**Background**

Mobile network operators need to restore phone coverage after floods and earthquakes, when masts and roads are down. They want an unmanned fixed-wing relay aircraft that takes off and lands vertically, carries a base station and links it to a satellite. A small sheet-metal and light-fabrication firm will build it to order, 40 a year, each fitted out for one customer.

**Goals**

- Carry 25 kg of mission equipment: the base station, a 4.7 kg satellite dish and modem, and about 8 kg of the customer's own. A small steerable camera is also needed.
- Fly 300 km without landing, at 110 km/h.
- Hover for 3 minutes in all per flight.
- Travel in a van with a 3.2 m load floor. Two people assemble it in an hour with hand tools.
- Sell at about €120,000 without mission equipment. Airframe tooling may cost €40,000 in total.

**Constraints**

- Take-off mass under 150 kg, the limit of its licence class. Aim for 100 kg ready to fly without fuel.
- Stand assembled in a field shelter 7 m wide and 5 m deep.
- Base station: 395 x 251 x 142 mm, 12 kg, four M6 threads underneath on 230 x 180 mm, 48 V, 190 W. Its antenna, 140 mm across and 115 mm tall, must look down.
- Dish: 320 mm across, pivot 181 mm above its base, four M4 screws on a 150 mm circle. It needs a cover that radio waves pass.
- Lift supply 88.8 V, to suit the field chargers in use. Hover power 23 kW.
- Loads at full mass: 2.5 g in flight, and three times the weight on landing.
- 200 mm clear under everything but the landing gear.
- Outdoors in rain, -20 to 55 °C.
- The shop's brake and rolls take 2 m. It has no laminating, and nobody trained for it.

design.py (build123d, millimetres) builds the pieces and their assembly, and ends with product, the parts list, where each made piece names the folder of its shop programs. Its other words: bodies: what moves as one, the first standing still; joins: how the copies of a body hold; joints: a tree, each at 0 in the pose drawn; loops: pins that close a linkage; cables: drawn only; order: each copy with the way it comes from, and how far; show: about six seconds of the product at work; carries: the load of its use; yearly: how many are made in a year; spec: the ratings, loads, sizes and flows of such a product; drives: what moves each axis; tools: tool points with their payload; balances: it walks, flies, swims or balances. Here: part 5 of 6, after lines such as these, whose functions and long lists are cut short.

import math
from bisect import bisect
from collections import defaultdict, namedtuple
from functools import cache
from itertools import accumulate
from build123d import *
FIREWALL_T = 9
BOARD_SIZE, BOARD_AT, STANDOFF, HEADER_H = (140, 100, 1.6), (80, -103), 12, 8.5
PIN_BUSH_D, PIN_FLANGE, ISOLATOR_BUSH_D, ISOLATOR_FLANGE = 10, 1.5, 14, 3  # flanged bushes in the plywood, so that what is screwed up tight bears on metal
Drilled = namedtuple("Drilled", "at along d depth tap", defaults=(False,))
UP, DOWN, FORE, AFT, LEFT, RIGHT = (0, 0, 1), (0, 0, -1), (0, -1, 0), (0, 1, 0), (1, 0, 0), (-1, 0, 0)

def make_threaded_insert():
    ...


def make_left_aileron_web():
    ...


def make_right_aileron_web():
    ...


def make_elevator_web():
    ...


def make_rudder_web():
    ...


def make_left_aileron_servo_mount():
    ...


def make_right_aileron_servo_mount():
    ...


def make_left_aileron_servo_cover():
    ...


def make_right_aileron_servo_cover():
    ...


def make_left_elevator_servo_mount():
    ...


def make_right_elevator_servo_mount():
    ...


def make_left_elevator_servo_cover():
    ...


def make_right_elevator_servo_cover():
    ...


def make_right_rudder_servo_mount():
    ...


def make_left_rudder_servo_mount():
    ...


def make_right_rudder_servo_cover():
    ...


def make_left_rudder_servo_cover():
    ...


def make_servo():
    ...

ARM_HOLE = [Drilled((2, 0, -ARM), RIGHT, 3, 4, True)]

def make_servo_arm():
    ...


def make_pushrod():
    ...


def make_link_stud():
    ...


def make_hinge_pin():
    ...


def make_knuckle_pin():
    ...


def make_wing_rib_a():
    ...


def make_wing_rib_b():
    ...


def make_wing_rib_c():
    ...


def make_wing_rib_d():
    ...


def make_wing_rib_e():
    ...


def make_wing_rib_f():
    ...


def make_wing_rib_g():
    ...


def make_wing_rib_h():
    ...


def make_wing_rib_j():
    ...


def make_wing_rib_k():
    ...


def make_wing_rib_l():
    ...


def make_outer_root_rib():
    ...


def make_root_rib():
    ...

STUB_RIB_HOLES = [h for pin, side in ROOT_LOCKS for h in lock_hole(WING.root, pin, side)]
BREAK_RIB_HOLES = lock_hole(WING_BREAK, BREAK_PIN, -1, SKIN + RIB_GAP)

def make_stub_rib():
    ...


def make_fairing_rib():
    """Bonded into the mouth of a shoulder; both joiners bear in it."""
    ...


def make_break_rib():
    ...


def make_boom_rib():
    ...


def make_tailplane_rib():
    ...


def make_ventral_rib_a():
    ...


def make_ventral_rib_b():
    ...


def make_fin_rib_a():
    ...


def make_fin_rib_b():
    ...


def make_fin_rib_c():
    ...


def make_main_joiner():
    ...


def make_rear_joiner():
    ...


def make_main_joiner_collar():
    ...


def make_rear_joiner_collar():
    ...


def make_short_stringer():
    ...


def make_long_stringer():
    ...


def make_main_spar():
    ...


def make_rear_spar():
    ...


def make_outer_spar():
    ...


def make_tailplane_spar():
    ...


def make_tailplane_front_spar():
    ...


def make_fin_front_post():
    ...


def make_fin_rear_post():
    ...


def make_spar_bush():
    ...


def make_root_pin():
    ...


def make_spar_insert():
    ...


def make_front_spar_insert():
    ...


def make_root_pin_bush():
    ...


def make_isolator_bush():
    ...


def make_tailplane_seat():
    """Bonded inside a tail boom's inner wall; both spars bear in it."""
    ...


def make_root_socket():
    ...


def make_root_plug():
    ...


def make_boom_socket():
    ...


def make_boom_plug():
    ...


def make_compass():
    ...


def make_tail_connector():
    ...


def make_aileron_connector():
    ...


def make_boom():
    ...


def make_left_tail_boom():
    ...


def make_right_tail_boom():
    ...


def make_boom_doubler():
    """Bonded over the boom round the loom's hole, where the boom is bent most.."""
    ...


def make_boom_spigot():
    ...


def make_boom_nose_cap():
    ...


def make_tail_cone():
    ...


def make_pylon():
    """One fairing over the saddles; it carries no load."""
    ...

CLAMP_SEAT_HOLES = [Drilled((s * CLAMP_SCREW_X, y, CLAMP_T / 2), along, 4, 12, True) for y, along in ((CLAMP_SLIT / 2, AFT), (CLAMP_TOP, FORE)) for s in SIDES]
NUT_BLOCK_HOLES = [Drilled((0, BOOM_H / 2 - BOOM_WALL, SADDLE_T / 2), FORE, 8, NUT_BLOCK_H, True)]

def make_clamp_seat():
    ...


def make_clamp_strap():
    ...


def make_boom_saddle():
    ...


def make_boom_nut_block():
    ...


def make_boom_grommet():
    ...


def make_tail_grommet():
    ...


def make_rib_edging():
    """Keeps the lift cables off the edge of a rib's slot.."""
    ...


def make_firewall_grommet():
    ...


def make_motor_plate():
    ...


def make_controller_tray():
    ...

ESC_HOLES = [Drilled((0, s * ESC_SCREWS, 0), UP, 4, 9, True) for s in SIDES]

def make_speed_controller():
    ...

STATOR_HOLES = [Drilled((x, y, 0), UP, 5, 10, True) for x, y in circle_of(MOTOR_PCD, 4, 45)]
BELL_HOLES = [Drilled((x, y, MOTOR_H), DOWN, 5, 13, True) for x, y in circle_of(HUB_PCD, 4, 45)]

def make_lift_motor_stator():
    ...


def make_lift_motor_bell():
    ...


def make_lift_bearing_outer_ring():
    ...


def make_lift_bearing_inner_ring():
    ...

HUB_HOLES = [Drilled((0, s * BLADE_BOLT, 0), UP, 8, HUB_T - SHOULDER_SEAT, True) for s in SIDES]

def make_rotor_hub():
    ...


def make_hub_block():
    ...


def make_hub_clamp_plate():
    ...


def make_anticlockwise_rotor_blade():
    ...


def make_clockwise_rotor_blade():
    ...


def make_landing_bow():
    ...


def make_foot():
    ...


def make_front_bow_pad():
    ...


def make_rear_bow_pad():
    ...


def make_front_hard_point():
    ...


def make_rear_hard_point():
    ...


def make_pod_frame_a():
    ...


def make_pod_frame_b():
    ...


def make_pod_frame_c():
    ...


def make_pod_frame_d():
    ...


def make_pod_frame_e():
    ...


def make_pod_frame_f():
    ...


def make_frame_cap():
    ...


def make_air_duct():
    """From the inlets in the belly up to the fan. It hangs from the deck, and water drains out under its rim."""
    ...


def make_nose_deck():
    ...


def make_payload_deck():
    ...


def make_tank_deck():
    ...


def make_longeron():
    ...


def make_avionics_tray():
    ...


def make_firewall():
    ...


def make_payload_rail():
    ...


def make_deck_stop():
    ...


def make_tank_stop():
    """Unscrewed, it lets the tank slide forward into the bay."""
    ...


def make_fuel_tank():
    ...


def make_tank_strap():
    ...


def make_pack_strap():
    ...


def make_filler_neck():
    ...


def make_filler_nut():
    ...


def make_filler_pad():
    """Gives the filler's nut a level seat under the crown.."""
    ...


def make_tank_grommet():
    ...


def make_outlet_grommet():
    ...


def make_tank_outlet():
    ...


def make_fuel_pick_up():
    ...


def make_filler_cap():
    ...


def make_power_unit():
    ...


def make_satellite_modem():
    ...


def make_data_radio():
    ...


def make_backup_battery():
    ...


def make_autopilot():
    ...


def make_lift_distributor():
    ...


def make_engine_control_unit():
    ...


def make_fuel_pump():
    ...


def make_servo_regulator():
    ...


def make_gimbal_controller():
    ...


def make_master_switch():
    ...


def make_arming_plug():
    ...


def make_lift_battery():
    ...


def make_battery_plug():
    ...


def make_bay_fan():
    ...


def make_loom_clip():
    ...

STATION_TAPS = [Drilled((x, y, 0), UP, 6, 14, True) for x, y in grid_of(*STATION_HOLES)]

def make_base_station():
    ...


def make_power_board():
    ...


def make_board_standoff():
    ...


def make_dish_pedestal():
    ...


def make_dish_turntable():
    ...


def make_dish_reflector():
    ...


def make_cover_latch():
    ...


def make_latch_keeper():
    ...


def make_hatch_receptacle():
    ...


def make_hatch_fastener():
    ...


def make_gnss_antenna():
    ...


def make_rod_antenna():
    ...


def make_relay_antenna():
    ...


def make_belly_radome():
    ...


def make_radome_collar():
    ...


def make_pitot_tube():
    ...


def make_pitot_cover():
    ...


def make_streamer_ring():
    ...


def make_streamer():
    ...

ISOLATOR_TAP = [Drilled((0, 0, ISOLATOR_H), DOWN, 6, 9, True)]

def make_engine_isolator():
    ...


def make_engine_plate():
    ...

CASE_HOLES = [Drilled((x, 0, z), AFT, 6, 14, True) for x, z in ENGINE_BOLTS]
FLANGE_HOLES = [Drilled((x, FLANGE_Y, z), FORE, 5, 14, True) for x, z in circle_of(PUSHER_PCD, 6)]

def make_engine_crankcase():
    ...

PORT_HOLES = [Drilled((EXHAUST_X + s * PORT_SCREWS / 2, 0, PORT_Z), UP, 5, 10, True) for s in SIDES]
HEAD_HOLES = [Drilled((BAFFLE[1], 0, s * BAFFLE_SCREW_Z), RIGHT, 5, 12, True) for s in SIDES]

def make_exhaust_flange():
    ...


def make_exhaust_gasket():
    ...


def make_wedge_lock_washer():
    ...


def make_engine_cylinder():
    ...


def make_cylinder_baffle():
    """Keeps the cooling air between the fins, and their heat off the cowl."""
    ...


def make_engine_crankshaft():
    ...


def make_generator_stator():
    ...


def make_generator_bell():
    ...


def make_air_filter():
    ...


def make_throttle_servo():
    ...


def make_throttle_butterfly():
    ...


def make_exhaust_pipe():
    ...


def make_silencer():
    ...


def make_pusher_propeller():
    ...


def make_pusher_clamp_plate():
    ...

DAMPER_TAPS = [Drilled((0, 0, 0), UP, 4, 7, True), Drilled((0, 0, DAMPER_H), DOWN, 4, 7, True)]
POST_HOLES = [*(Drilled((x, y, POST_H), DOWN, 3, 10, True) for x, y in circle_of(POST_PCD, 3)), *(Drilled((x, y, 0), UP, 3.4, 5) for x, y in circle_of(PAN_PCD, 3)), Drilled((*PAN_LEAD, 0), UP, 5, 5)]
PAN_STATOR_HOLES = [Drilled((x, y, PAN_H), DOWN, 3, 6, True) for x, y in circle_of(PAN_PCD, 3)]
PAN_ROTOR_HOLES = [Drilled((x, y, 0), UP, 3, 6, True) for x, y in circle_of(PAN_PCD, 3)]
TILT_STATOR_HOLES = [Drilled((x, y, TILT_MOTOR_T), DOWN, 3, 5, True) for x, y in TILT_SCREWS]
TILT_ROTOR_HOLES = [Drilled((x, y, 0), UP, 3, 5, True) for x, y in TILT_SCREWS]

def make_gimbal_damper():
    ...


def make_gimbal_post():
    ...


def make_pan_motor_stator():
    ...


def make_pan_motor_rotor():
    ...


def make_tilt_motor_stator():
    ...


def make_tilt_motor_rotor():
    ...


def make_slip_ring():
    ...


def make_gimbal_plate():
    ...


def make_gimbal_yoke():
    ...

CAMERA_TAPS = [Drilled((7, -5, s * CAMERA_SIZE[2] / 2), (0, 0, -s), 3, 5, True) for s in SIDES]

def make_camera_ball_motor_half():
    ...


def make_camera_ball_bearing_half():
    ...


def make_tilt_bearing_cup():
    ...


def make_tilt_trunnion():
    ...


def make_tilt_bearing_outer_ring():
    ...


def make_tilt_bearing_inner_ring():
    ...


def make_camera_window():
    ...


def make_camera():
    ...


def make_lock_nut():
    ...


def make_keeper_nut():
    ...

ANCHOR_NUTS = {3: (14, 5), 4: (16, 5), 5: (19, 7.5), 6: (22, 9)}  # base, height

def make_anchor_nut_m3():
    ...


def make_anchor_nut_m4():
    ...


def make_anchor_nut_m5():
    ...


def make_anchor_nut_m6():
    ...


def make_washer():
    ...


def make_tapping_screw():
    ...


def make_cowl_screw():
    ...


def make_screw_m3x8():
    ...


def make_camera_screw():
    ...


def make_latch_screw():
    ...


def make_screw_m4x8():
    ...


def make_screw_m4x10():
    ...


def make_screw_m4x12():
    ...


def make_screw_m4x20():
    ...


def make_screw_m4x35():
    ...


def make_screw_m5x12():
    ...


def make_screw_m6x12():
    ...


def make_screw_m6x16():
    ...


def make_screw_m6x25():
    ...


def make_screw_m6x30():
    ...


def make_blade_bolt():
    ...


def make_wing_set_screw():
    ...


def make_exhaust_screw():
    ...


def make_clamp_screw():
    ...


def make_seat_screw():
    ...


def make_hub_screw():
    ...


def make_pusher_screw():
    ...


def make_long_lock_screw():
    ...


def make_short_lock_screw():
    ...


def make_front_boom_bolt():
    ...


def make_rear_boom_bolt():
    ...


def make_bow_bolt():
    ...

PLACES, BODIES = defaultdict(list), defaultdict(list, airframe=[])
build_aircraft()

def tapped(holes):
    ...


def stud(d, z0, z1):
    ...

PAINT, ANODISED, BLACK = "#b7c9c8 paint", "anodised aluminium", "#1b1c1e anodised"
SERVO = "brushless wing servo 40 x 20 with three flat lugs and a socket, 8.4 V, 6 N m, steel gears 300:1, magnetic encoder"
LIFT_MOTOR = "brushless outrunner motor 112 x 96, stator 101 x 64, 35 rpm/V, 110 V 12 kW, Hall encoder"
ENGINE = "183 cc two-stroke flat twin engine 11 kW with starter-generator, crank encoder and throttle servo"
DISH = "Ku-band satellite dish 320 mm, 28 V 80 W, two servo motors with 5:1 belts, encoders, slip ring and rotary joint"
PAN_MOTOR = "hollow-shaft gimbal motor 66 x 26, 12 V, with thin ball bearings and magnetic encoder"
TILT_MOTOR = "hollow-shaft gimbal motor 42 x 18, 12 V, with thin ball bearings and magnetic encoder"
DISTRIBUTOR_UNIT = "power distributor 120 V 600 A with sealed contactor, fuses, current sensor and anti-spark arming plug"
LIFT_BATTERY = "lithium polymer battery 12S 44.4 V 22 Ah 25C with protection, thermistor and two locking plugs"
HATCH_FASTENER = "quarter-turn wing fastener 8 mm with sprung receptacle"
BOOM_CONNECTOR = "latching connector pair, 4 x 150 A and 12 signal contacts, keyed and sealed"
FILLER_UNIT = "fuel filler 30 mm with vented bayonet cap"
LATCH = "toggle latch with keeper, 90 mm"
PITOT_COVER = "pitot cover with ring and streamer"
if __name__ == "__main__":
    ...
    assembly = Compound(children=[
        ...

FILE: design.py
        *[place * make_threaded_insert() for place in PLACES["Threaded insert"]],  # Threaded insert
        *[place * make_left_aileron_web() for place in PLACES["Left aileron web"]],  # Left aileron web
        *[place * make_right_aileron_web() for place in PLACES["Right aileron web"]],  # Right aileron web
        *[place * make_elevator_web() for place in PLACES["Elevator web"]],  # Elevator web
        *[place * make_rudder_web() for place in PLACES["Rudder web"]],  # Rudder web
        *[place * make_left_aileron_servo_mount() for place in PLACES["Left aileron servo mount"]],  # Left aileron servo mount
        *[place * make_right_aileron_servo_mount() for place in PLACES["Right aileron servo mount"]],  # Right aileron servo mount
        *[place * make_left_aileron_servo_cover() for place in PLACES["Left aileron servo cover"]],  # Left aileron servo cover
        *[place * make_right_aileron_servo_cover() for place in PLACES["Right aileron servo cover"]],  # Right aileron servo cover
        *[place * make_left_elevator_servo_mount() for place in PLACES["Left elevator servo mount"]],  # Left elevator servo mount
        *[place * make_right_elevator_servo_mount() for place in PLACES["Right elevator servo mount"]],  # Right elevator servo mount
        *[place * make_left_elevator_servo_cover() for place in PLACES["Left elevator servo cover"]],  # Left elevator servo cover
        *[place * make_right_elevator_servo_cover() for place in PLACES["Right elevator servo cover"]],  # Right elevator servo cover
        *[place * make_right_rudder_servo_mount() for place in PLACES["Right rudder servo mount"]],  # Right rudder servo mount
        *[place * make_left_rudder_servo_mount() for place in PLACES["Left rudder servo mount"]],  # Left rudder servo mount
        *[place * make_right_rudder_servo_cover() for place in PLACES["Right rudder servo cover"]],  # Right rudder servo cover
        *[place * make_left_rudder_servo_cover() for place in PLACES["Left rudder servo cover"]],  # Left rudder servo cover
        *[place * make_servo() for place in PLACES["Servo"]],  # Servo
        *[place * make_servo_arm() for place in PLACES["Servo arm"]],  # Servo arm
        *[place * make_pushrod() for place in PLACES["Pushrod"]],  # Pushrod
        *[place * make_link_stud() for place in PLACES["Link stud"]],  # Link stud
        *[place * make_hinge_pin() for place in PLACES["Hinge pin"]],  # Hinge pin
        *[place * make_knuckle_pin() for place in PLACES["Knuckle pin"]],  # Knuckle pin
        *[place * make_wing_rib_a() for place in PLACES["Wing rib A"]],  # Wing rib A
        *[place * make_wing_rib_b() for place in PLACES["Wing rib B"]],  # Wing rib B
        *[place * make_wing_rib_c() for place in PLACES["Wing rib C"]],  # Wing rib C
        *[place * make_wing_rib_d() for place in PLACES["Wing rib D"]],  # Wing rib D
        *[place * make_wing_rib_e() for place in PLACES["Wing rib E"]],  # Wing rib E
        *[place * make_wing_rib_f() for place in PLACES["Wing rib F"]],  # Wing rib F
        *[place * make_wing_rib_g() for place in PLACES["Wing rib G"]],  # Wing rib G
        *[place * make_wing_rib_h() for place in PLACES["Wing rib H"]],  # Wing rib H
        *[place * make_wing_rib_j() for place in PLACES["Wing rib J"]],  # Wing rib J
        *[place * make_wing_rib_k() for place in PLACES["Wing rib K"]],  # Wing rib K
        *[place * make_wing_rib_l() for place in PLACES["Wing rib L"]],  # Wing rib L
        *[place * make_outer_root_rib() for place in PLACES["Outer root rib"]],  # Outer root rib
        *[place * make_root_rib() for place in PLACES["Root rib"]],  # Root rib
        *[place * make_stub_rib() for place in PLACES["Stub rib"]],  # Stub rib
        *[place * make_fairing_rib() for place in PLACES["Fairing rib"]],  # Fairing rib
        *[place * make_break_rib() for place in PLACES["Break rib"]],  # Break rib
        *[place * make_boom_rib() for place in PLACES["Boom rib"]],  # Boom rib
        *[place * make_tailplane_rib() for place in PLACES["Tailplane rib"]],  # Tailplane rib
        *[place * make_ventral_rib_a() for place in PLACES["Ventral rib A"]],  # Ventral rib A
        *[place * make_ventral_rib_b() for place in PLACES["Ventral rib B"]],  # Ventral rib B
        *[place * make_fin_rib_a() for place in PLACES["Fin rib A"]],  # Fin rib A
        *[place * make_fin_rib_b() for place in PLACES["Fin rib B"]],  # Fin rib B
        *[place * make_fin_rib_c() for place in PLACES["Fin rib C"]],  # Fin rib C
        *[place * make_main_joiner() for place in PLACES["Main joiner"]],  # Main joiner
        *[place * make_rear_joiner() for place in PLACES["Rear joiner"]],  # Rear joiner
        *[place * make_main_joiner_collar() for place in PLACES["Main joiner collar"]],  # Main joiner collar
        *[place * make_rear_joiner_collar() for place in PLACES["Rear joiner collar"]],  # Rear joiner collar
        *[place * make_short_stringer() for place in PLACES["Short stringer"]],  # Short stringer
        *[place * make_long_stringer() for place in PLACES["Long stringer"]],  # Long stringer
        *[place * make_main_spar() for place in PLACES["Main spar"]],  # Main spar
        *[place * make_rear_spar() for place in PLACES["Rear spar"]],  # Rear spar
        *[place * make_outer_spar() for place in PLACES["Outer spar"]],  # Outer spar
        *[place * make_tailplane_spar() for place in PLACES["Tailplane spar"]],  # Tailplane spar
        *[place * make_tailplane_front_spar() for place in PLACES["Tailplane front spar"]],  # Tailplane front spar
        *[place * make_fin_front_post() for place in PLACES["Fin front post"]],  # Fin front post
        *[place * make_fin_rear_post() for place in PLACES["Fin rear post"]],  # Fin rear post
        *[place * make_spar_bush() for place in PLACES["Spar bush"]],  # Spar bush
        *[place * make_root_pin() for place in PLACES["Root pin"]],  # Root pin
        *[place * make_spar_insert() for place in PLACES["Spar insert"]],  # Spar insert
        *[place * make_front_spar_insert() for place in PLACES["Front spar insert"]],  # Front spar insert
        *[place * make_root_pin_bush() for place in PLACES["Root pin bush"]],  # Root pin bush
        *[place * make_isolator_bush() for place in PLACES["Isolator bush"]],  # Isolator bush
        *[place * make_tailplane_seat() for place in PLACES["Tailplane seat"]],  # Tailplane seat
        *[place * make_root_socket() for place in PLACES["Root socket"]],  # Root socket
        *[place * make_root_plug() for place in PLACES["Root plug"]],  # Root plug
        *[place * make_boom_socket() for place in PLACES["Boom socket"]],  # Boom socket
        *[place * make_boom_plug() for place in PLACES["Boom plug"]],  # Boom plug
        *[place * make_compass() for place in PLACES["Compass"]],  # Compass
        *[place * make_tail_connector() for place in PLACES["Tail connector"]],  # Tail connector
        *[place * make_aileron_connector() for place in PLACES["Aileron connector"]],  # Aileron connector
        *[place * make_boom() for place in PLACES["Boom"]],  # Boom
        *[place * make_left_tail_boom() for place in PLACES["Left tail boom"]],  # Left tail boom
        *[place * make_right_tail_boom() for place in PLACES["Right tail boom"]],  # Right tail boom
        *[place * make_boom_spigot() for place in PLACES["Boom spigot"]],  # Boom spigot
        *[place * make_boom_doubler() for place in PLACES["Boom doubler"]],  # Boom doubler
        *[place * make_boom_nose_cap() for place in PLACES["Boom nose cap"]],  # Boom nose cap
        *[place * make_tail_cone() for place in PLACES["Tail cone"]],  # Tail cone
        *[place * make_pylon() for place in PLACES["Pylon"]],  # Pylon
        *[place * make_clamp_seat() for place in PLACES["Clamp seat"]],  # Clamp seat
        *[place * make_clamp_strap() for place in PLACES["Clamp strap"]],  # Clamp strap
        *[place * make_boom_saddle() for place in PLACES["Boom saddle"]],  # Boom saddle
        *[place * make_boom_nut_block() for place in PLACES["Boom nut block"]],  # Boom nut block
        *[place * make_boom_grommet() for place in PLACES["Boom grommet"]],  # Boom grommet
        *[place * make_tail_grommet() for place in PLACES["Tail grommet"]],  # Tail grommet
        *[place * make_rib_edging() for place in PLACES["Rib edging"]],  # Rib edging
        *[place * make_firewall_grommet() for place in PLACES["Firewall grommet"]],  # Firewall grommet
        *[place * make_motor_plate() for place in PLACES["Motor plate"]],  # Motor plate
        *[place * make_controller_tray() for place in PLACES["Controller tray"]],  # Controller tray
        *[place * make_speed_controller() for place in PLACES["Speed controller"]],  # Speed controller
        *[place * make_lift_motor_stator() for place in PLACES["Lift motor stator"]],  # Lift motor stator
        *[place * make_lift_motor_bell() for place in PLACES["Lift motor bell"]],  # Lift motor bell
        *[place * make_lift_bearing_outer_ring() for place in PLACES["Lift bearing outer ring"]],  # Lift bearing outer ring
        *[place * make_lift_bearing_inner_ring() for place in PLACES["Lift bearing inner ring"]],  # Lift bearing inner ring
        *[place * make_rotor_hub() for place in PLACES["Rotor hub"]],  # Rotor hub
        *[place * make_hub_block() for place in PLACES["Hub block"]],  # Hub block
        *[place * make_hub_clamp_plate() for place in PLACES["Hub clamp plate"]],  # Hub clamp plate
        *[place * make_anticlockwise_rotor_blade() for place in PLACES["Anticlockwise rotor blade"]],  # Anticlockwise rotor blade
        *[place * make_clockwise_rotor_blade() for place in PLACES["Clockwise rotor blade"]],  # Clockwise rotor blade
        *[place * make_landing_bow() for place in PLACES["Landing bow"]],  # Landing bow
        *[place * make_foot() for place in PLACES["Foot"]],  # Foot
        *[place * make_front_bow_pad() for place in PLACES["Front bow pad"]],  # Front bow pad
        *[place * make_rear_bow_pad() for place in PLACES["Rear bow pad"]],  # Rear bow pad
        *[place * make_front_hard_point() for place in PLACES["Front hard point"]],  # Front hard point
        *[place * make_rear_hard_point() for place in PLACES["Rear hard point"]],  # Rear hard point
        *[place * make_pod_frame_a() for place in PLACES["Pod frame A"]],  # Pod frame A
        *[place * make_pod_frame_b() for place in PLACES["Pod frame B"]],  # Pod frame B
        *[place * make_pod_frame_c() for place in PLACES["Pod frame C"]],  # Pod frame C
        *[place * make_pod_frame_d() for place in PLACES["Pod frame D"]],  # Pod frame D
        *[place * make_pod_frame_e() for place in PLACES["Pod frame E"]],  # Pod frame E
        *[place * make_pod_frame_f() for place in PLACES["Pod frame F"]],  # Pod frame F
        *[place * make_frame_cap() for place in PLACES["Frame cap"]],  # Frame cap
        *[place * make_air_duct() for place in PLACES["Air duct"]],  # Air duct
        *[place * make_nose_deck() for place in PLACES["Nose deck"]],  # Nose deck
        *[place * make_payload_deck() for place in PLACES["Payload deck"]],  # Payload deck
        *[place * make_tank_deck() for place in PLACES["Tank deck"]],  # Tank deck
        *[place * make_longeron() for place in PLACES["Longeron"]],  # Longeron
        *[place * make_avionics_tray() for place in PLACES["Avionics tray"]],  # Avionics tray
        *[place * make_firewall() for place in PLACES["Firewall"]],  # Firewall
        *[place * make_payload_rail() for place in PLACES["Payload rail"]],  # Payload rail
        *[place * make_deck_stop() for place in PLACES["Deck stop"]],  # Deck stop
        *[place * make_tank_stop() for place in PLACES["Tank stop"]],  # Tank stop
        *[place * make_fuel_tank() for place in PLACES["Fuel tank"]],  # Fuel tank
        *[place * make_tank_strap() for place in PLACES["Tank strap"]],  # Tank strap
        *[place * make_pack_strap() for place in PLACES["Pack strap"]],  # Pack strap
        *[place * make_filler_neck() for place in PLACES["Filler neck"]],  # Filler neck
        *[place * make_filler_nut() for place in PLACES["Filler nut"]],  # Filler nut
        *[place * make_filler_pad() for place in PLACES["Filler pad"]],  # Filler pad
        *[place * make_tank_grommet() for place in PLACES["Tank grommet"]],  # Tank grommet
        *[place * make_outlet_grommet() for place in PLACES["Outlet grommet"]],  # Outlet grommet
        *[place * make_tank_outlet() for place in PLACES["Tank outlet"]],  # Tank outlet
        *[place * make_fuel_pick_up() for place in PLACES["Fuel pick-up"]],  # Fuel pick-up
        *[place * make_filler_cap() for place in PLACES["Filler cap"]],  # Filler cap
        *[place * make_power_unit() for place in PLACES["Power unit"]],  # Power unit
        *[place * make_satellite_modem() for place in PLACES["Satellite modem"]],  # Satellite modem
        *[place * make_data_radio() for place in PLACES["Data radio"]],  # Data radio
        *[place * make_backup_battery() for place in PLACES["Backup battery"]],  # Backup battery
        *[place * make_autopilot() for place in PLACES["Autopilot"]],  # Autopilot
        *[place * make_lift_distributor() for place in PLACES["Lift distributor"]],  # Lift distributor
        *[place * make_engine_control_unit() for place in PLACES["Engine control unit"]],  # Engine control unit
        *[place * make_fuel_pump() for place in PLACES["Fuel pump"]],  # Fuel pump
        *[place * make_servo_regulator() for place in PLACES["Servo regulator"]],  # Servo regulator
        *[place * make_gimbal_controller() for place in PLACES["Gimbal controller"]],  # Gimbal controller
        *[place * make_master_switch() for place in PLACES["Master switch"]],  # Master switch
        *[place * make_arming_plug() for place in PLACES["Arming plug"]],  # Arming plug
        *[place * make_lift_battery() for place in PLACES["Lift battery"]],  # Lift battery
        *[place * make_battery_plug() for place in PLACES["Battery plug"]],  # Battery plug
        *[place * make_bay_fan() for place in PLACES["Bay fan"]],  # Bay fan
        *[place * make_loom_clip() for place in PLACES["Loom clip"]],  # Loom clip
        *[place * make_base_station() for place in PLACES["Base station"]],  # Base station
        *[place * make_power_board() for place in PLACES["Power board"]],  # Power board
        *[place * make_board_standoff() for place in PLACES["Board standoff"]],  # Board standoff
        *[place * make_dish_pedestal() for place in PLACES["Dish pedestal"]],  # Dish pedestal
        *[place * make_dish_turntable() for place in PLACES["Dish turntable"]],  # Dish turntable
        *[place * make_dish_reflector() for place in PLACES["Dish reflector"]],  # Dish reflector
        *[place * make_cover_latch() for place in PLACES["Cover latch"]],  # Cover latch
        *[place * make_latch_keeper() for place in PLACES["Latch keeper"]],  # Latch keeper
        *[place * make_hatch_receptacle() for place in PLACES["Hatch receptacle"]],  # Hatch receptacle
        *[place * make_hatch_fastener() for place in PLACES["Hatch fastener"]],  # Hatch fastener
        *[place * make_gnss_antenna() for place in PLACES["GNSS antenna"]],  # GNSS antenna
        *[place * make_rod_antenna() for place in PLACES["Rod antenna"]],  # Rod antenna
        *[place * make_relay_antenna() for place in PLACES["Relay antenna"]],  # Relay antenna
        *[place * make_belly_radome() for place in PLACES["Belly radome"]],  # Belly radome
        *[place * make_radome_collar() for place in PLACES["Radome collar"]],  # Radome collar
        *[place * make_pitot_tube() for place in PLACES["Pitot tube"]],  # Pitot tube
        *[place * make_pitot_cover() for place in PLACES["Pitot cover"]],  # Pitot cover
        *[place * make_streamer_ring() for place in PLACES["Streamer ring"]],  # Streamer ring
        *[place * make_streamer() for place in PLACES["Streamer"]],  # Streamer
        *[place * make_engine_isolator() for place in PLACES["Engine isolator"]],  # Engine isolator
        *[place * make_engine_plate() for place in PLACES["Engine plate"]],  # Engine plate
        *[place * make_engine_crankcase() for place in PLACES["Engine crankcase"]],  # Engine crankcase
        *[place * make_exhaust_flange() for place in PLACES["Exhaust flange"]],  # Exhaust flange
        *[place * make_exhaust_gasket() for place in PLACES["Exhaust gasket"]],  # Exhaust gasket
        *[place * make_wedge_lock_washer() for place in PLACES["Wedge lock washer"]],  # Wedge lock washer
        *[place * make_engine_cylinder() for place in PLACES["Engine cylinder"]],  # Engine cylinder
        *[place * make_cylinder_baffle() for place in PLACES["Cylinder baffle"]],  # Cylinder baffle
        *[place * make_engine_crankshaft() for place in PLACES["Engine crankshaft"]],  # Engine crankshaft
        *[place * make_generator_stator() for place in PLACES["Generator stator"]],  # Generator stator
        *[place * make_generator_bell() for place in PLACES["Generator bell"]],  # Generator bell
        *[place * make_air_filter() for place in PLACES["Air filter"]],  # Air filter
        *[place * make_throttle_servo() for place in PLACES["Throttle servo"]],  # Throttle servo
        *[place * make_throttle_butterfly() for place in PLACES["Throttle butterfly"]],  # Throttle butterfly
        *[place * make_exhaust_pipe() for place in PLACES["Exhaust pipe"]],  # Exhaust pipe
        *[place * make_silencer() for place in PLACES["Silencer"]],  # Silencer
        *[place * make_pusher_propeller() for place in PLACES["Pusher propeller"]],  # Pusher propeller
        *[place * make_pusher_clamp_plate() for place in PLACES["Pusher clamp plate"]],  # Pusher clamp plate
        *[place * make_gimbal_damper() for place in PLACES["Gimbal damper"]],  # Gimbal damper
        *[place * make_gimbal_post() for place in PLACES["Gimbal post"]],  # Gimbal post
        *[place * make_pan_motor_stator() for place in PLACES["Pan motor stator"]],  # Pan motor stator
        *[place * make_pan_motor_rotor() for place in PLACES["Pan motor rotor"]],  # Pan motor rotor
        *[place * make_tilt_motor_stator() for place in PLACES["Tilt motor stator"]],  # Tilt motor stator
        *[place * make_tilt_motor_rotor() for place in PLACES["Tilt motor rotor"]],  # Tilt motor rotor
        *[place * make_slip_ring() for place in PLACES["Slip ring"]],  # Slip ring
        *[place * make_gimbal_plate() for place in PLACES["Gimbal plate"]],  # Gimbal plate
        *[place * make_gimbal_yoke() for place in PLACES["Gimbal yoke"]],  # Gimbal yoke
        *[place * make_camera_ball_motor_half() for place in PLACES["Camera ball motor half"]],  # Camera ball motor half
        *[place * make_camera_ball_bearing_half() for place in PLACES["Camera ball bearing half"]],  # Camera ball bearing half
        *[place * make_tilt_bearing_cup() for place in PLACES["Tilt bearing cup"]],  # Tilt bearing cup
        *[place * make_tilt_trunnion() for place in PLACES["Tilt trunnion"]],  # Tilt trunnion
        *[place * make_tilt_bearing_outer_ring() for place in PLACES["Tilt bearing outer ring"]],  # Tilt bearing outer ring
        *[place * make_tilt_bearing_inner_ring() for place in PLACES["Tilt bearing inner ring"]],  # Tilt bearing inner ring
        *[place * make_camera_window() for place in PLACES["Camera window"]],  # Camera window
        *[place * make_camera() for place in PLACES["Camera"]],  # Camera
        *[place * make_lock_nut() for place in PLACES["Lock nut"]],  # Lock nut
        *[place * make_keeper_nut() for place in PLACES["Keeper nut"]],  # Keeper nut
        *[place * make_anchor_nut_m3() for place in PLACES["Anchor nut M3"]],  # Anchor nut M3
        *[place * make_anchor_nut_m4() for place in PLACES["Anchor nut M4"]],  # Anchor nut M4
        *[place * make_anchor_nut_m5() for place in PLACES["Anchor nut M5"]],  # Anchor nut M5
        *[place * make_anchor_nut_m6() for place in PLACES["Anchor nut M6"]],  # Anchor nut M6
        *[place * make_washer() for place in PLACES["Washer"]],  # Washer
        *[place * make_tapping_screw() for place in PLACES["Tapping screw"]],  # Tapping screw
        *[place * make_cowl_screw() for place in PLACES["Cowl screw"]],  # Cowl screw
        *[place * make_screw_m3x8() for place in PLACES["Screw M3x8, thread lock"]],  # Screw M3x8, thread lock
        *[place * make_camera_screw() for place in PLACES["Camera screw, nylon patch"]],  # Camera screw, nylon patch
        *[place * make_latch_screw() for place in PLACES["Latch screw, nylon patch"]],  # Latch screw, nylon patch
        *[place * make_screw_m4x8() for place in PLACES["Screw M4x8, thread lock"]],  # Screw M4x8, thread lock
        *[place * make_screw_m4x10() for place in PLACES["Screw M4x10, thread lock"]],  # Screw M4x10, thread lock
        *[place * make_screw_m4x12() for place in PLACES["Screw M4x12"]],  # Screw M4x12
        *[place * make_screw_m4x20() for place in PLACES["Screw M4x20"]],  # Screw M4x20
        *[place * make_screw_m4x35() for place in PLACES["Screw M4x35"]],  # Screw M4x35
        *[place * make_screw_m5x12() for place in PLACES["Screw M5x12, thread lock"]],  # Screw M5x12, thread lock
        *[place * make_screw_m6x12() for place in PLACES["Screw M6x12, thread lock"]],  # Screw M6x12, thread lock
        *[place * make_screw_m6x16() for place in PLACES["Screw M6x16, thread lock"]],  # Screw M6x16, thread lock
        *[place * make_screw_m6x25() for place in PLACES["Screw M6x25, thread lock"]],  # Screw M6x25, thread lock
        *[place * make_screw_m6x30() for place in PLACES["Screw M6x30"]],  # Screw M6x30
        *[place * make_blade_bolt() for place in PLACES["Blade bolt, thread lock"]],  # Blade bolt, thread lock
        *[place * make_wing_set_screw() for place in PLACES["Wing set screw, locking patch"]],  # Wing set screw, locking patch
        *[place * make_exhaust_screw() for place in PLACES["Exhaust screw"]],  # Exhaust screw
        *[place * make_clamp_screw() for place in PLACES["Clamp screw, thread lock"]],  # Clamp screw, thread lock
        *[place * make_seat_screw() for place in PLACES["Seat screw, thread lock"]],  # Seat screw, thread lock
        *[place * make_hub_screw() for place in PLACES["Hub screw, thread lock"]],  # Hub screw, thread lock
        *[place * make_pusher_screw() for place in PLACES["Pusher screw, thread lock"]],  # Pusher screw, thread lock
        *[place * make_long_lock_screw() for place in PLACES["Long lock screw, locking patch"]],  # Long lock screw, locking patch
        *[place * make_short_lock_screw() for place in PLACES["Short lock screw, locking patch"]],  # Short lock screw, locking patch
        *[place * make_front_boom_bolt() for place in PLACES["Front boom bolt, locking patch"]],  # Front boom bolt, locking patch
        *[place * make_rear_boom_bolt() for place in PLACES["Rear boom bolt, locking patch"]],  # Rear boom bolt, locking patch
        *[place * make_bow_bolt() for place in PLACES["Bow bolt"]],  # Bow bolt
    ])

product = {
    "name": "VTOL fixed-wing relay drone (lift-plus-cruise aircraft)",
    "yearly": 40,
    "pieces": {
        "Left pod shell": {"folder": "left_pod_shell", "material": "ASA", "finish": PAINT},
        "Right pod shell": {"folder": "right_pod_shell", "material": "ASA", "finish": PAINT},
        "Keel strap": {"folder": "keel_strap", "material": "ASA", "finish": "white plastic"},
        "GNSS pad": {"folder": "gnss_pad", "material": "PA12", "finish": PAINT},
        "Rear bulkhead": {"folder": "rear_bulkhead", "material": "stainless steel 304", "finish": "stainless steel"},
        "Radome cover": {"folder": "radome_cover", "material": "ASA", "finish": PAINT},  # permittivity 2.9, paint without metal: 0.8 dB at 14 GHz
        "Cover bridge": {"folder": "cover_bridge", "material": "PA12", "finish": "white plastic"},
        "Cover seal": {"bought": "EPDM sponge strip 15 x 8, cut to length", "finish": "black rubber", "material": "foam", "grams": 60},  # drawn unsqueezed, in a gap of 5.5
        "Rear hatch": {"folder": "rear_hatch", "material": "ASA", "finish": PAINT},
        "Hatch seal": {"bought": "EPDM sponge strip 10 x 3, cut to length", "finish": "black rubber", "material": "foam", "grams": 8},  # drawn squeezed to 2
        "Left cowl": {"folder": "left_cowl", "material": "PA12", "finish": PAINT},
        "Right cowl": {"folder": "right_cowl", "material": "PA12", "finish": PAINT},
        "Cowl vent": {"folder": "cowl_vent", "material": "PA12", "finish": "white paint"},
        "Left inner wing skin": {"folder": "left_inner_wing_skin", "material": "aluminium 5052-H32", "finish": PAINT},
        "Right inner wing skin": {"folder": "right_inner_wing_skin", "material": "aluminium 5052-H32", "finish": PAINT},
        "Left outer wing skin": {"folder": "left_outer_wing_skin", "material": "aluminium 5052-H32", "finish": PAINT},
        "Right outer wing skin": {"folder": "right_outer_wing_skin", "material": "aluminium 5052-H32", "finish": PAINT},
        "Tailplane skin": {"folder": "tailplane_skin", "material": "aluminium 5052-H32", "finish": PAINT},
        "Ventral fin skin": {"folder": "ventral_fin_skin", "material": "aluminium 5052-H32", "finish": PAINT},
        "Left fin skin": {"folder": "left_fin_skin", "material": "aluminium 5052-H32", "finish": PAINT},
        "Right fin skin": {"folder": "right_fin_skin", "material": "aluminium 5052-H32", "finish": PAINT},
        "Left wing tip": {"folder": "left_wing_tip", "material": "PA12", "finish": PAINT},
        "Right wing tip": {"folder": "right_wing_tip", "material": "PA12", "finish": PAINT},
        "Position light": {"bought": "LED position light 8 V 1 W", "finish": "dark grey plastic", "material": "PC", "grams": 8},
        "Fin tip": {"folder": "fin_tip", "material": "PA12", "finish": PAINT},
        "Left aileron hinge block": {"folder": "left_aileron_hinge_block", "material": "PA12", "finish": PAINT},
        "Right aileron hinge block": {"folder": "right_aileron_hinge_block", "material": "PA12", "finish": PAINT},
        "Rudder hinge block": {"folder": "rudder_hinge_block", "material": "PA12", "finish": PAINT},
        "Elevator hinge block": {"folder": "elevator_hinge_block", "material": "PA12", "finish": PAINT},
        "Tailplane end fairing": {"folder": "tailplane_end_fairing", "material": "PA12", "finish": PAINT},
        "Ventral fin tip": {"folder": "ventral_fin_tip", "material": "PA12", "finish": PAINT},
        "Hinge bracket": {"folder": "hinge_bracket", "material": "PA12", "finish": "white plastic"},
        "Aileron": {"folder": "aileron", "material": "aluminium 5052-H32", "finish": PAINT},
        "Elevator": {"folder": "elevator", "material": "aluminium 5052-H32", "finish": PAINT},
        "Rudder": {"folder": "rudder", "material": "aluminium 5052-H32", "finish": PAINT},
        "Aileron end plug": {"folder": "aileron_end_plug", "material": "PA12", "finish": PAINT},
        "Tail end plug": {"folder": "tail_end_plug", "material": "PA12", "finish": PAINT},
        "Aileron horn": {"folder": "aileron_horn", "material": "PA12", "finish": "dark grey plastic"},
        "Tail horn": {"folder": "tail_horn", "material": "PA12", "finish": "dark grey plastic"},
        "Aileron knuckle": {"folder": "aileron_knuckle", "material": "PA12", "finish": "white plastic"},
        "Tail knuckle": {"folder": "tail_knuckle", "material": "PA12", "finish": "white plastic"},
        "Threaded insert": {"bought": "INSERT M3x4"},
        "Left aileron web": {"folder": "left_aileron_web", "material": "aluminium 5052-H32", "finish": ANODISED},
        "Right aileron web": {"folder": "right_aileron_web", "material": "aluminium 5052-H32", "finish": ANODISED},
        "Elevator web": {"folder": "elevator_web", "material": "aluminium 5052-H32", "finish": ANODISED},
        "Rudder web": {"folder": "rudder_web", "material": "aluminium 5052-H32", "finish": ANODISED},
        "Left aileron servo mount": {"folder": "left_aileron_servo_mount", "material": "PA12", "finish": "white plastic"},
        "Right aileron servo mount": {"folder": "right_aileron_servo_mount", "material": "PA12", "finish": "white plastic"},
        "Left aileron servo cover": {"folder": "left_aileron_servo_cover", "material": "PA12", "finish": PAINT},
        "Right aileron servo cover": {"folder": "right_aileron_servo_cover", "material": "PA12", "finish": PAINT},
        "Left elevator servo mount": {"folder": "left_elevator_servo_mount", "material": "PA12", "finish": "white plastic"},
        "Right elevator servo mount": {"folder": "right_elevator_servo_mount", "material": "PA12", "finish": "white plastic"},
        "Left elevator servo cover": {"folder": "left_elevator_servo_cover", "material": "PA12", "finish": PAINT},
        "Right elevator servo cover": {"folder": "right_elevator_servo_cover", "material": "PA12", "finish": PAINT},
        "Right rudder servo mount": {"folder": "right_rudder_servo_mount", "material": "PA12", "finish": "white plastic"},
        "Left rudder servo mount": {"folder": "left_rudder_servo_mount", "material": "PA12", "finish": "white plastic"},
        "Right rudder servo cover": {"folder": "right_rudder_servo_cover", "material": "PA12", "finish": PAINT},
        "Left rudder servo cover": {"folder": "left_rudder_servo_cover", "material": "PA12", "finish": PAINT},
        "Servo": {"bought": SERVO, "finish": "#1b1c1e paint", "material": "aluminium 6061-T6", "grams": 80},
        "Servo arm": {"bought": SERVO, "finish": "#1b1c1e paint", "material": "aluminium 6061-T6", "grams": 8, "threads": tapped(ARM_HOLE)},
        "Pushrod": {"bought": "M3 pushrod with two PTFE-lined rod ends, 65 between centres", "finish": "zinc steel", "material": "steel C45", "grams": 9},
        "Link stud": {"bought": "shoulder screw 4 x 6, M3, with locking patch", "finish": "stainless steel", "material": "stainless steel 304", "grams": 2, "threads": [stud(3, 0, -4)]},
        "Hinge pin": {"bought": "ISO2338 4x20", "finish": "stainless steel", "material": "stainless steel 304"},
        "Knuckle pin": {"bought": "ISO2338 4x12", "finish": "stainless steel", "material": "stainless steel 304"},
        "Wing rib A": {"folder": "wing_rib_a", "material": "aluminium 5052-H32", "finish": ANODISED},
        "Wing rib B": {"folder": "wing_rib_b", "material": "aluminium 5052-H32", "finish": ANODISED},
        "Wing rib C": {"folder": "wing_rib_c", "material": "aluminium 5052-H32", "finish": ANODISED},
        "Wing rib D": {"folder": "wing_rib_d", "material": "aluminium 5052-H32", "finish": ANODISED},
        "Wing rib E": {"folder": "wing_rib_e", "material": "aluminium 5052-H32", "finish": ANODISED},
        "Wing rib F": {"folder": "wing_rib_f", "material": "aluminium 5052-H32", "finish": ANODISED},
        "Wing rib G": {"folder": "wing_rib_g", "material": "aluminium 5052-H32", "finish": ANODISED},
        "Wing rib H": {"folder": "wing_rib_h", "material": "aluminium 5052-H32", "finish": ANODISED},
        "Wing rib J": {"folder": "wing_rib_j", "material": "aluminium 5052-H32", "finish": ANODISED},
        "Wing rib K": {"folder": "wing_rib_k", "material": "aluminium 5052-H32", "finish": ANODISED},
        "Wing rib L": {"folder": "wing_rib_l", "material": "aluminium 5052-H32", "finish": ANODISED},
        "Outer root rib": {"folder": "outer_root_rib", "material": "plywood", "finish": "plywood"},
        "Root rib": {"folder": "root_rib", "material": "plywood", "finish": "plywood"},
        "Stub rib": {"folder": "stub_rib", "material": "aluminium 6061-T6", "finish": PAINT, "threads": tapped(STUB_RIB_HOLES)},
        "Fairing rib": {"folder": "fairing_rib", "material": "plywood", "finish": "plywood"},
        "Break rib": {"folder": "break_rib", "material": "aluminium 6061-T6", "finish": ANODISED, "threads": tapped(BREAK_RIB_HOLES)},
        "Boom rib": {"folder": "boom_rib", "material": "aluminium 6061-T6", "finish": ANODISED},
        "Tailplane rib": {"folder": "tailplane_rib", "material": "aluminium 5052-H32", "finish": ANODISED},
        "Ventral rib A": {"folder": "ventral_rib_a", "material": "aluminium 5052-H32", "finish": ANODISED},
        "Ventral rib B": {"folder": "ventral_rib_b", "material": "aluminium 5052-H32", "finish": ANODISED},
        "Fin rib A": {"folder": "fin_rib_a", "material": "aluminium 5052-H32", "finish": ANODISED},
        "Fin rib B": {"folder": "fin_rib_b", "material": "aluminium 5052-H32", "finish": ANODISED},
        "Fin rib C": {"folder": "fin_rib_c", "material": "aluminium 5052-H32", "finish": ANODISED},
        "Main joiner": {"folder": "main_joiner", "material": "aluminium 7075-T6", "finish": ANODISED},
        "Rear joiner": {"folder": "rear_joiner", "material": "aluminium 7075-T6", "finish": ANODISED},
        "Main joiner collar": {"folder": "main_joiner_collar", "material": "plywood", "finish": "plywood"},
        "Rear joiner collar": {"folder": "rear_joiner_collar", "material": "plywood", "finish": "plywood"},
        "Short stringer": {"folder": "short_stringer", "material": "aluminium 6061-T6", "finish": ANODISED},
        "Long stringer": {"folder": "long_stringer", "material": "aluminium 6061-T6", "finish": ANODISED},
        "Main spar": {"folder": "main_spar", "material": "aluminium 7075-T6", "finish": ANODISED},
        "Rear spar": {"folder": "rear_spar", "material": "aluminium 6061-T6", "finish": ANODISED},
        "Outer spar": {"folder": "outer_spar", "material": "aluminium 7075-T6", "finish": ANODISED},
        "Tailplane spar": {"folder": "tailplane_spar", "material": "aluminium 7075-T6", "finish": ANODISED},
        "Tailplane front spar": {"folder": "tailplane_front_spar", "material": "aluminium 6061-T6", "finish": ANODISED},
        "Fin front post": {"folder": "fin_front_post", "material": "aluminium 7075-T6", "finish": ANODISED},
        "Fin rear post": {"folder": "fin_rear_post", "material": "aluminium 7075-T6", "finish": ANODISED},
        "Spar bush": {"folder": "spar_bush", "material": "aluminium 6061-T6", "finish": ANODISED},
        "Root pin": {"folder": "root_pin", "material": "stainless steel 303", "finish": "stainless steel", "threads": [stud(6, -2, -15)]},
        "Spar insert": {"folder": "spar_insert", "material": "aluminium 6061-T6", "finish": ANODISED, "threads": tapped([Drilled((0, 0, 0), UP, 6, 16, True)])},
        "Front spar insert": {"folder": "front_spar_insert", "material": "aluminium 6061-T6", "finish": ANODISED, "threads": tapped([Drilled((0, 0, 0), UP, 6, 16, True)])},
        "Root pin bush": {"folder": "root_pin_bush", "material": "aluminium 6061-T6", "finish": ANODISED},
        "Isolator bush": {"folder": "isolator_bush", "material": "aluminium 6061-T6", "finish": ANODISED, "threads": tapped([Drilled((0, 0, 0), UP, 6, ISOLATOR_FLANGE + FIREWALL_T, True)])},
        "Tailplane seat": {"folder": "tailplane_seat", "material": "aluminium 6061-T6", "finish": ANODISED},
        "Root socket": {"bought": "blind-mate socket, 4 x 150 A and 16 signal contacts, keyed", "finish": "black plastic", "material": "PBT-GF30", "grams": 60},
        "Root plug": {"bought": "blind-mate plug, 4 x 150 A and 16 signal contacts, keyed", "finish": "black plastic", "material": "PBT-GF30", "grams": 60},
        "Boom socket": {"bought": BOOM_CONNECTOR, "finish": "black plastic", "material": "PBT-GF30", "grams": 60},
        "Boom plug": {"bought": BOOM_CONNECTOR, "finish": "black plastic", "material": "PBT-GF30", "grams": 60},

        "Compass": {"bought": "three-axis CAN magnetometer, 5 to 12 V 0.3 W, potted", "finish": "black plastic", "material": "ABS", "grams": 10},
        "Tail connector": {"bought": "keyed connector pair, 8 pins, 8 A", "finish": "black plastic", "material": "PBT-GF30", "grams": 20},  # plug and socket in one
        "Aileron connector": {"bought": "round keyed connector pair, 6 pins, 8 A", "finish": "black plastic", "material": "PBT-GF30", "grams": 15},  # plug and socket in one
        "Boom": {"folder": "boom", "material": "aluminium 6061-T6", "finish": PAINT},
        "Left tail boom": {"folder": "left_tail_boom", "material": "aluminium 6061-T6", "finish": PAINT},
        "Right tail boom": {"folder": "right_tail_boom", "material": "aluminium 6061-T6", "finish": PAINT},
        "Boom spigot": {"folder": "boom_spigot", "material": "aluminium 6061-T6", "finish": ANODISED},
        "Boom doubler": {"folder": "boom_doubler", "material": "aluminium 6061-T6", "finish": ANODISED},
        "Boom nose cap": {"folder": "boom_nose_cap", "material": "PA12", "finish": "white paint"},
        "Tail cone": {"folder": "tail_cone", "material": "PA12", "finish": PAINT},
        "Pylon": {"folder": "pylon", "material": "foam", "finish": "#b7c9c8 plastic"},  # rigid integral-skin polyurethane, coloured in the mould
        "Clamp seat": {"folder": "clamp_seat", "material": "aluminium 6061-T6", "finish": ANODISED, "threads": tapped(CLAMP_SEAT_HOLES)},
        "Clamp strap": {"folder": "clamp_strap", "material": "aluminium 6061-T6", "finish": ANODISED},
        "Boom saddle": {"folder": "boom_saddle", "material": "aluminium 6061-T6", "finish": ANODISED},
        "Boom nut block": {"folder": "boom_nut_block", "material": "aluminium 7075-T6", "finish": ANODISED, "threads": tapped(NUT_BLOCK_HOLES)},
        "Boom grommet": {"bought": "rubber cable bush for a 25 hole", "finish": "black rubber", "material": "rubber EPDM", "grams": 3},
        "Tail grommet": {"bought": "rubber cable bush for a 16 hole", "finish": "black rubber", "material": "rubber EPDM", "grams": 1},
        "Rib edging": {"bought": "EPDM edge strip for 0.5 sheet, cut to length", "finish": "black rubber", "material": "rubber EPDM", "grams": 2},
        "Firewall grommet": {"bought": "silicone cable bush for a 12 hole", "finish": "black rubber", "material": "silicone", "grams": 1},
        "Motor plate": {"folder": "motor_plate", "material": "aluminium 7075-T6", "finish": ANODISED},
        "Controller tray": {"folder": "controller_tray", "material": "aluminium 5052-H32", "finish": "#4a3632 paint"},
        "Speed controller": {"bought": "brushless speed controller 24S 120 V 150 A, CAN, finned case", "finish": "dark grey paint", "material": "aluminium 6061-T6", "grams": 520, "threads": tapped(ESC_HOLES)},
        "Lift motor stator": {"bought": LIFT_MOTOR, "finish": "#1b1c1e paint", "material": "aluminium 6061-T6", "grams": 1460, "threads": tapped(STATOR_HOLES)},
        "Lift motor bell": {"bought": LIFT_MOTOR, "finish": "#1b1c1e paint", "material": "aluminium 6061-T6", "grams": 770, "threads": tapped(BELL_HOLES)},
        "Lift bearing outer ring": {"bought": LIFT_MOTOR, "finish": "steel", "material": "bearing steel 100Cr6", "grams": 18},
        "Lift bearing inner ring": {"bought": LIFT_MOTOR, "finish": "steel", "material": "bearing steel 100Cr6", "grams": 12},
        "Rotor hub": {"folder": "rotor_hub", "material": "aluminium 7075-T6", "finish": BLACK, "threads": tapped(HUB_HOLES)},
        "Hub block": {"folder": "hub_block", "material": "aluminium 7075-T6", "finish": BLACK},
        "Hub clamp plate": {"folder": "hub_clamp_plate", "material": "aluminium 7075-T6", "finish": BLACK},
        "Anticlockwise rotor blade": {"bought": "carbon rotor blade for 54 x 17 inch with a 10 mm steel root bush, anticlockwise", "finish": "#1c74c8 paint", "material": "PA6-GF30", "grams": 250},
        "Clockwise rotor blade": {"bought": "carbon rotor blade for 54 x 17 inch with a 10 mm steel root bush, clockwise", "finish": "#1c74c8 paint", "material": "PA6-GF30", "grams": 250},
        "Landing bow": {"folder": "landing_bow", "material": "aluminium 7075-T6", "finish": "black paint"},
        "Foot": {"folder": "foot", "material": "rubber EPDM", "finish": "black rubber"},
        "Front bow pad": {"folder": "front_bow_pad", "material": "PA12", "finish": PAINT},
        "Rear bow pad": {"folder": "rear_bow_pad", "material": "PA12", "finish": PAINT},
        "Front hard point": {"folder": "front_hard_point", "material": "PA12", "finish": "white plastic"},
        "Rear hard point": {"folder": "rear_hard_point", "material": "PA12", "finish": "white plastic"},
        "Pod frame A": {"folder": "pod_frame_a", "material": "plywood", "finish": "plywood"},
        "Pod frame B": {"folder": "pod_frame_b", "material": "plywood", "finish": "plywood"},
        "Pod frame C": {"folder": "pod_frame_c", "material": "plywood", "finish": "plywood"},
        "Pod frame D": {"folder": "pod_frame_d", "material": "plywood", "finish": "plywood"},
        "Pod frame E": {"folder": "pod_frame_e", "material": "plywood", "finish": "plywood"},
        "Pod frame F": {"folder": "pod_frame_f", "material": "plywood", "finish": "plywood"},
        "Frame cap": {"folder": "frame_cap", "material": "plywood", "finish": "plywood"},
        "Air duct": {"folder": "air_duct", "material": "PA12", "finish": "white plastic"},
        "Nose deck": {"folder": "nose_deck", "material": "plywood", "finish": "plywood"},
        "Payload deck": {"folder": "payload_deck", "material": "plywood", "finish": "plywood"},
        "Tank deck": {"folder": "tank_deck", "material": "plywood", "finish": "plywood"},
        "Longeron": {"folder": "longeron", "material": "plywood", "finish": "plywood"},
        "Avionics tray": {"folder": "avionics_tray", "material": "plywood", "finish": "plywood"},
        "Firewall": {"folder": "firewall", "material": "plywood", "finish": "plywood"},
        "Payload rail": {"folder": "payload_rail", "material": "aluminium 6061-T6", "finish": ANODISED},
        "Deck stop": {"folder": "deck_stop", "material": "plywood", "finish": "plywood"},
        "Tank stop": {"folder": "tank_stop", "material": "plywood", "finish": "plywood"},
        "Fuel tank": {"folder": "fuel_tank", "material": "HDPE", "finish": "white plastic"},
        "Tank strap": {"bought": "webbing strap 25 mm with hook and loop, 1 m", "finish": "black fabric", "material": "fabric", "grams": 30},
        "Pack strap": {"bought": "webbing strap 25 mm with hook and loop, 1.1 m", "finish": "black fabric", "material": "fabric", "grams": 33},  # its ends overlap by 240
        "Filler neck": {"bought": FILLER_UNIT, "finish": "#1b1c1e paint", "material": "aluminium 6061-T6", "grams": 75, "threads": [stud(30, 0, -18)]},
        "Filler nut": {"bought": "bonding nut M30 x 1.5 on a 48 mm base", "finish": "aluminium", "material": "aluminium 6061-T6", "grams": 11, "threads": tapped([Drilled((0, 0, 0), DOWN, 30, 8, True)])},
        "Filler pad": {"folder": "filler_pad", "material": "PA12", "finish": "white plastic"},
        "Tank grommet": {"bought": "NBR tank grommet 30 x 36", "finish": "black rubber", "material": "rubber NBR", "grams": 8},
        "Outlet grommet": {"bought": "NBR tank grommet 10 x 14", "finish": "black rubber", "material": "rubber NBR", "grams": 2},
        "Tank outlet": {"bought": "barbed tank outlet with anti-siphon valve, for a 10 mm grommet and 6 mm hose", "finish": "brass", "material": "brass C360", "grams": 22},  # only the pump's suction opens it; drawn open
        "Fuel pick-up": {"bought": "weighted fuel pick-up with strainer, 12 mm", "finish": "brass", "material": "brass C360", "grams": 18},
        "Filler cap": {"bought": FILLER_UNIT, "finish": "black plastic", "material": "PA6", "grams": 30},
        "Power unit": {"bought": "power management unit 1500 W, fed by generator or lift battery: 28 V 20 A, 48 V 5 A, two chargers, outputs fused", "finish": "#1b1c1e paint", "material": "aluminium 6061-T6", "grams": 900},
        "Satellite modem": {"bought": "satellite modem 28 V 60 W", "finish": "grey paint", "material": "aluminium 6061-T6", "grams": 900},
        "Data radio": {"bought": "mesh data radio 28 V 15 W", "finish": "#1b1c1e paint", "material": "aluminium 6061-T6", "grams": 220},
        "Backup battery": {"bought": "Li-ion backup battery 25.2 V 3 Ah 20 A with charge input, protection and thermistor, metal case", "finish": "blue paint", "material": "aluminium 6061-T6", "grams": 420},
        "Autopilot": {"bought": "autopilot 28 V 8 W with three damped IMUs, CAN, barometer, airspeed sensor and two GNSS receivers", "finish": "#d06a1c paint", "material": "aluminium 6061-T6", "grams": 230},
        "Lift distributor": {"bought": DISTRIBUTOR_UNIT, "finish": "black plastic", "material": "PA6-GF30 V0", "grams": 850},
        "Engine control unit": {"bought": "engine control and ignition unit 28 V 30 W", "finish": "aluminium", "material": "aluminium 6061-T6", "grams": 140},
        "Fuel pump": {"bought": "fuel pump with filter and regulator, 3 bar, 28 V 12 W", "finish": "aluminium", "material": "aluminium 6061-T6", "grams": 190},
        "Servo regulator": {"bought": "step-down regulator 18 to 36 V in, 8.4 V 12 A, three current-limited outputs", "finish": "aluminium", "material": "aluminium 6061-T6", "grams": 55},
        "Gimbal controller": {"bought": "two-axis gimbal controller 12 V with CAN and Ethernet", "finish": "#1b1c1e paint", "material": "aluminium 6061-T6", "grams": 40},
        "Master switch": {"bought": "sealed two-pole toggle switch with locking lever, 28 V 20 A, 12 mm bush", "finish": "black plastic", "material": "PA6", "grams": 45},
        "Arming plug": {"bought": DISTRIBUTOR_UNIT, "finish": "red plastic", "material": "PA6", "grams": 30},
        "Lift battery": {"bought": LIFT_BATTERY, "finish": "dark grey plastic", "material": "ABS", "grams": 5500},  # the material is that of the case
        "Battery plug": {"bought": LIFT_BATTERY, "finish": "#d06a1c plastic", "material": "PA6", "grams": 35},
        "Bay fan": {"bought": "axial fan 80 x 25 with finger guard, 28 V 6 W, 120 m3/h", "finish": "black plastic", "material": "PBT-GF30", "grams": 110},  # frame and impeller in one
        "Loom clip": {"bought": "cable clip 18 mm on a bonding base", "finish": "white plastic", "material": "PA6", "grams": 3},
        "Base station": {"bought": "airborne 4G/5G base station 48 V 190 W", "finish": "light grey paint", "material": "aluminium A380", "grams": 12000, "threads": tapped(STATION_TAPS)},
        "Power board": {"folder": "power_board", "material": "FR4", "finish": "green"},
        "Board standoff": {"bought": "hexagon standoff M3 x 12, tapped through", "finish": "brass", "material": "brass C360", "grams": 2, "threads": tapped([Drilled((0, 0, 0), UP, 3, STANDOFF, True)])},
        "Dish pedestal": {"bought": DISH, "finish": "#1b1c1e paint", "material": "aluminium 6061-T6", "grams": 1100},
        "Dish turntable": {"bought": DISH, "finish": "aluminium", "material": "aluminium 6061-T6", "grams": 1300},
        "Dish reflector": {"bought": DISH, "finish": "white paint", "material": "aluminium 6061-T6", "grams": 1400},
        "Cover latch": {"bought": LATCH, "finish": "stainless steel", "material": "stainless steel 304", "grams": 22},  # lever and loop swing; drawn shut, in one
        "Latch keeper": {"bought": LATCH, "finish": "stainless steel", "material": "stainless steel 304", "grams": 5},
        "Hatch receptacle": {"bought": HATCH_FASTENER, "finish": "stainless steel", "material": "stainless steel 304", "grams": 5},
        "Hatch fastener": {"bought": HATCH_FASTENER, "finish": "black plastic", "material": "PA6", "grams": 9},
        "GNSS antenna": {"bought": "GNSS disc antenna 96 mm, 5 V", "finish": "white plastic", "material": "ASA", "grams": 130},
        "Rod antenna": {"bought": "data link rod antenna 20 x 120 on a tilting base, 50 ohm", "finish": "white plastic", "material": "ASA", "grams": 60},
        "Relay antenna": {"bought": "base station discone antenna, 50 ohm bulkhead", "finish": "aluminium", "material": "aluminium 6061-T6", "grams": 350},
        "Belly radome": {"folder": "belly_radome", "material": "PA12", "finish": "white paint"},
        "Radome collar": {"folder": "radome_collar", "material": "PA12", "finish": "white plastic"},
        "Pitot tube": {"bought": "pitot-static probe 8 x 140 with bulkhead fitting", "finish": "stainless steel", "material": "stainless steel 304", "grams": 45},
        "Pitot cover": {"bought": PITOT_COVER, "finish": "red plastic", "material": "silicone", "grams": 20},
        "Streamer ring": {"bought": PITOT_COVER, "finish": "stainless steel", "material": "stainless steel 304", "grams": 6},
        "Streamer": {"bought": PITOT_COVER, "finish": "red fabric", "material": "fabric", "grams": 5},
        "Engine isolator": {"bought": "rubber isolator 30 x 20, M6 stud and M6 socket", "finish": "black rubber", "material": "mild steel S235", "grams": 40, "threads": [stud(6, 0, -16), *tapped(ISOLATOR_TAP)]},  # rubber between two steel ends
        "Engine plate": {"folder": "engine_plate", "material": "aluminium 6061-T6", "finish": ANODISED},
        "Engine crankcase": {"bought": ENGINE, "finish": "aluminium", "material": "aluminium A356", "grams": 3000, "threads": tapped(CASE_HOLES)},
        "Exhaust flange": {"folder": "exhaust_flange", "material": "stainless steel 304", "finish": "stainless steel"},
        "Exhaust gasket": {"bought": "soft copper exhaust gasket for a 20 port", "finish": "copper", "material": "copper", "grams": 7},
        "Wedge lock washer": {"bought": "wedge lock washer pair M5", "finish": "stainless steel", "material": "stainless steel 304", "grams": 0.6},
        "Engine cylinder": {"bought": ENGINE, "finish": "dark grey paint", "material": "aluminium A356", "grams": 1150, "threads": tapped(PORT_HOLES + HEAD_HOLES)},
        "Cylinder baffle": {"folder": "cylinder_baffle", "material": "aluminium 5052-H32", "finish": ANODISED},
        "Engine crankshaft": {"bought": ENGINE, "finish": "steel", "material": "alloy steel 42CrMo4", "grams": 1500, "threads": tapped(FLANGE_HOLES)},
        "Generator stator": {"bought": ENGINE, "finish": "copper", "material": "copper", "grams": 750},
        "Generator bell": {"bought": ENGINE, "finish": "steel", "material": "mild steel S235", "grams": 500},
        "Air filter": {"bought": ENGINE, "finish": "black plastic", "material": "PA6", "grams": 90},
        "Throttle servo": {"bought": ENGINE, "finish": "#1b1c1e paint", "material": "aluminium 6061-T6", "grams": 45},
        "Throttle butterfly": {"bought": ENGINE, "finish": "brass", "material": "brass C360", "grams": 15},
        "Exhaust pipe": {"folder": "exhaust_pipe", "material": "stainless steel 304", "finish": "stainless steel"},
        "Silencer": {"bought": "weld-in silencer 56 x 184 for a flat twin, two 22 mm inlets", "finish": "stainless steel", "material": "stainless steel 304", "grams": 260},
        "Pusher propeller": {"bought": "carbon pusher propeller 30 x 16 inch", "finish": "black plastic", "material": "PA6-GF30", "grams": 330},
        "Pusher clamp plate": {"folder": "pusher_clamp_plate", "material": "aluminium 7075-T6", "finish": ANODISED},
        "Gimbal damper": {"bought": "rubber bobbin 15 x 15, M4 sockets", "finish": "black rubber", "material": "mild steel S235", "grams": 7, "threads": tapped(DAMPER_TAPS)},  # rubber between two steel ends
        "Gimbal post": {"folder": "gimbal_post", "material": "aluminium 6061-T6", "finish": BLACK, "threads": tapped(POST_HOLES)},
        "Pan motor stator": {"bought": PAN_MOTOR, "finish": "#1b1c1e paint", "material": "aluminium 6061-T6", "grams": 110, "threads": tapped(PAN_STATOR_HOLES)},
        "Pan motor rotor": {"bought": PAN_MOTOR, "finish": "#1b1c1e paint", "material": "aluminium 6061-T6", "grams": 70, "threads": tapped(PAN_ROTOR_HOLES)},
        "Tilt motor stator": {"bought": TILT_MOTOR, "finish": "#1b1c1e paint", "material": "aluminium 6061-T6", "grams": 55, "threads": tapped(TILT_STATOR_HOLES)},
        "Tilt motor rotor": {"bought": TILT_MOTOR, "finish": "#1b1c1e paint", "material": "aluminium 6061-T6", "grams": 35, "threads": tapped(TILT_ROTOR_HOLES)},
        "Slip ring": {"bought": "capsule slip ring 12.4 mm, 12 ways, 2 A", "finish": "black plastic", "material": "PA6", "grams": 12},  # its rotor turns with the yoke
        "Gimbal plate": {"folder": "gimbal_plate", "material": "aluminium 5052-H32", "finish": ANODISED},
        "Gimbal yoke": {"folder": "gimbal_yoke", "material": "PA12", "finish": "#c4c6cc paint"},
        "Camera ball motor half": {"folder": "camera_ball_motor_half", "material": "PA12", "finish": "#8e98a4 paint"},
        "Camera ball bearing half": {"folder": "camera_ball_bearing_half", "material": "PA12", "finish": "#8e98a4 paint"},
        "Tilt bearing cup": {"folder": "tilt_bearing_cup", "material": "aluminium 6061-T6", "finish": "aluminium"},
        "Tilt trunnion": {"folder": "tilt_trunnion", "material": "aluminium 6061-T6", "finish": ANODISED},
        "Tilt bearing outer ring": {"bought": "BEARING 6800"},
        "Tilt bearing inner ring": {"bought": "BEARING 6800"},
        "Camera window": {"bought": "coated glass window 40 x 2", "finish": "clear", "material": "glass", "grams": 6},
        "Camera": {"bought": "zoom block camera 12 V 4 W with Ethernet video encoder and IMU", "finish": "black plastic", "material": "ABS", "grams": 170, "threads": tapped(CAMERA_TAPS)},
        "Lock nut": {"bought": "ISO7040 M6", "finish": "stainless steel", "material": "stainless steel 304"},
        "Keeper nut": {"bought": "ISO4032 M3", "finish": "stainless steel", "material": "stainless steel 304"},
        "Anchor nut M3": {"bought": "self-locking bonding nut M3 on a 14 mm base", "finish": "stainless steel", "material": "stainless steel 304", "grams": 2, "threads": tapped([Drilled((0, 0, 0), UP, 3, ANCHOR_NUTS[3][1], True)])},
        "Anchor nut M4": {"bought": "self-locking bonding nut M4 on a 16 mm base", "finish": "stainless steel", "material": "stainless steel 304", "grams": 3, "threads": tapped([Drilled((0, 0, 0), UP, 4, ANCHOR_NUTS[4][1], True)])},
        "Anchor nut M5": {"bought": "self-locking bonding nut M5 on a 19 mm base", "finish": "stainless steel", "material": "stainless steel 304", "grams": 5, "threads": tapped([Drilled((0, 0, 0), UP, 5, ANCHOR_NUTS[5][1], True)])},
        "Anchor nut M6": {"bought": "self-locking bonding nut M6 on a 22 mm base", "finish": "stainless steel", "material": "stainless steel 304", "grams": 7, "threads": tapped([Drilled((0, 0, 0), UP, 6, ANCHOR_NUTS[6][1], True)])},
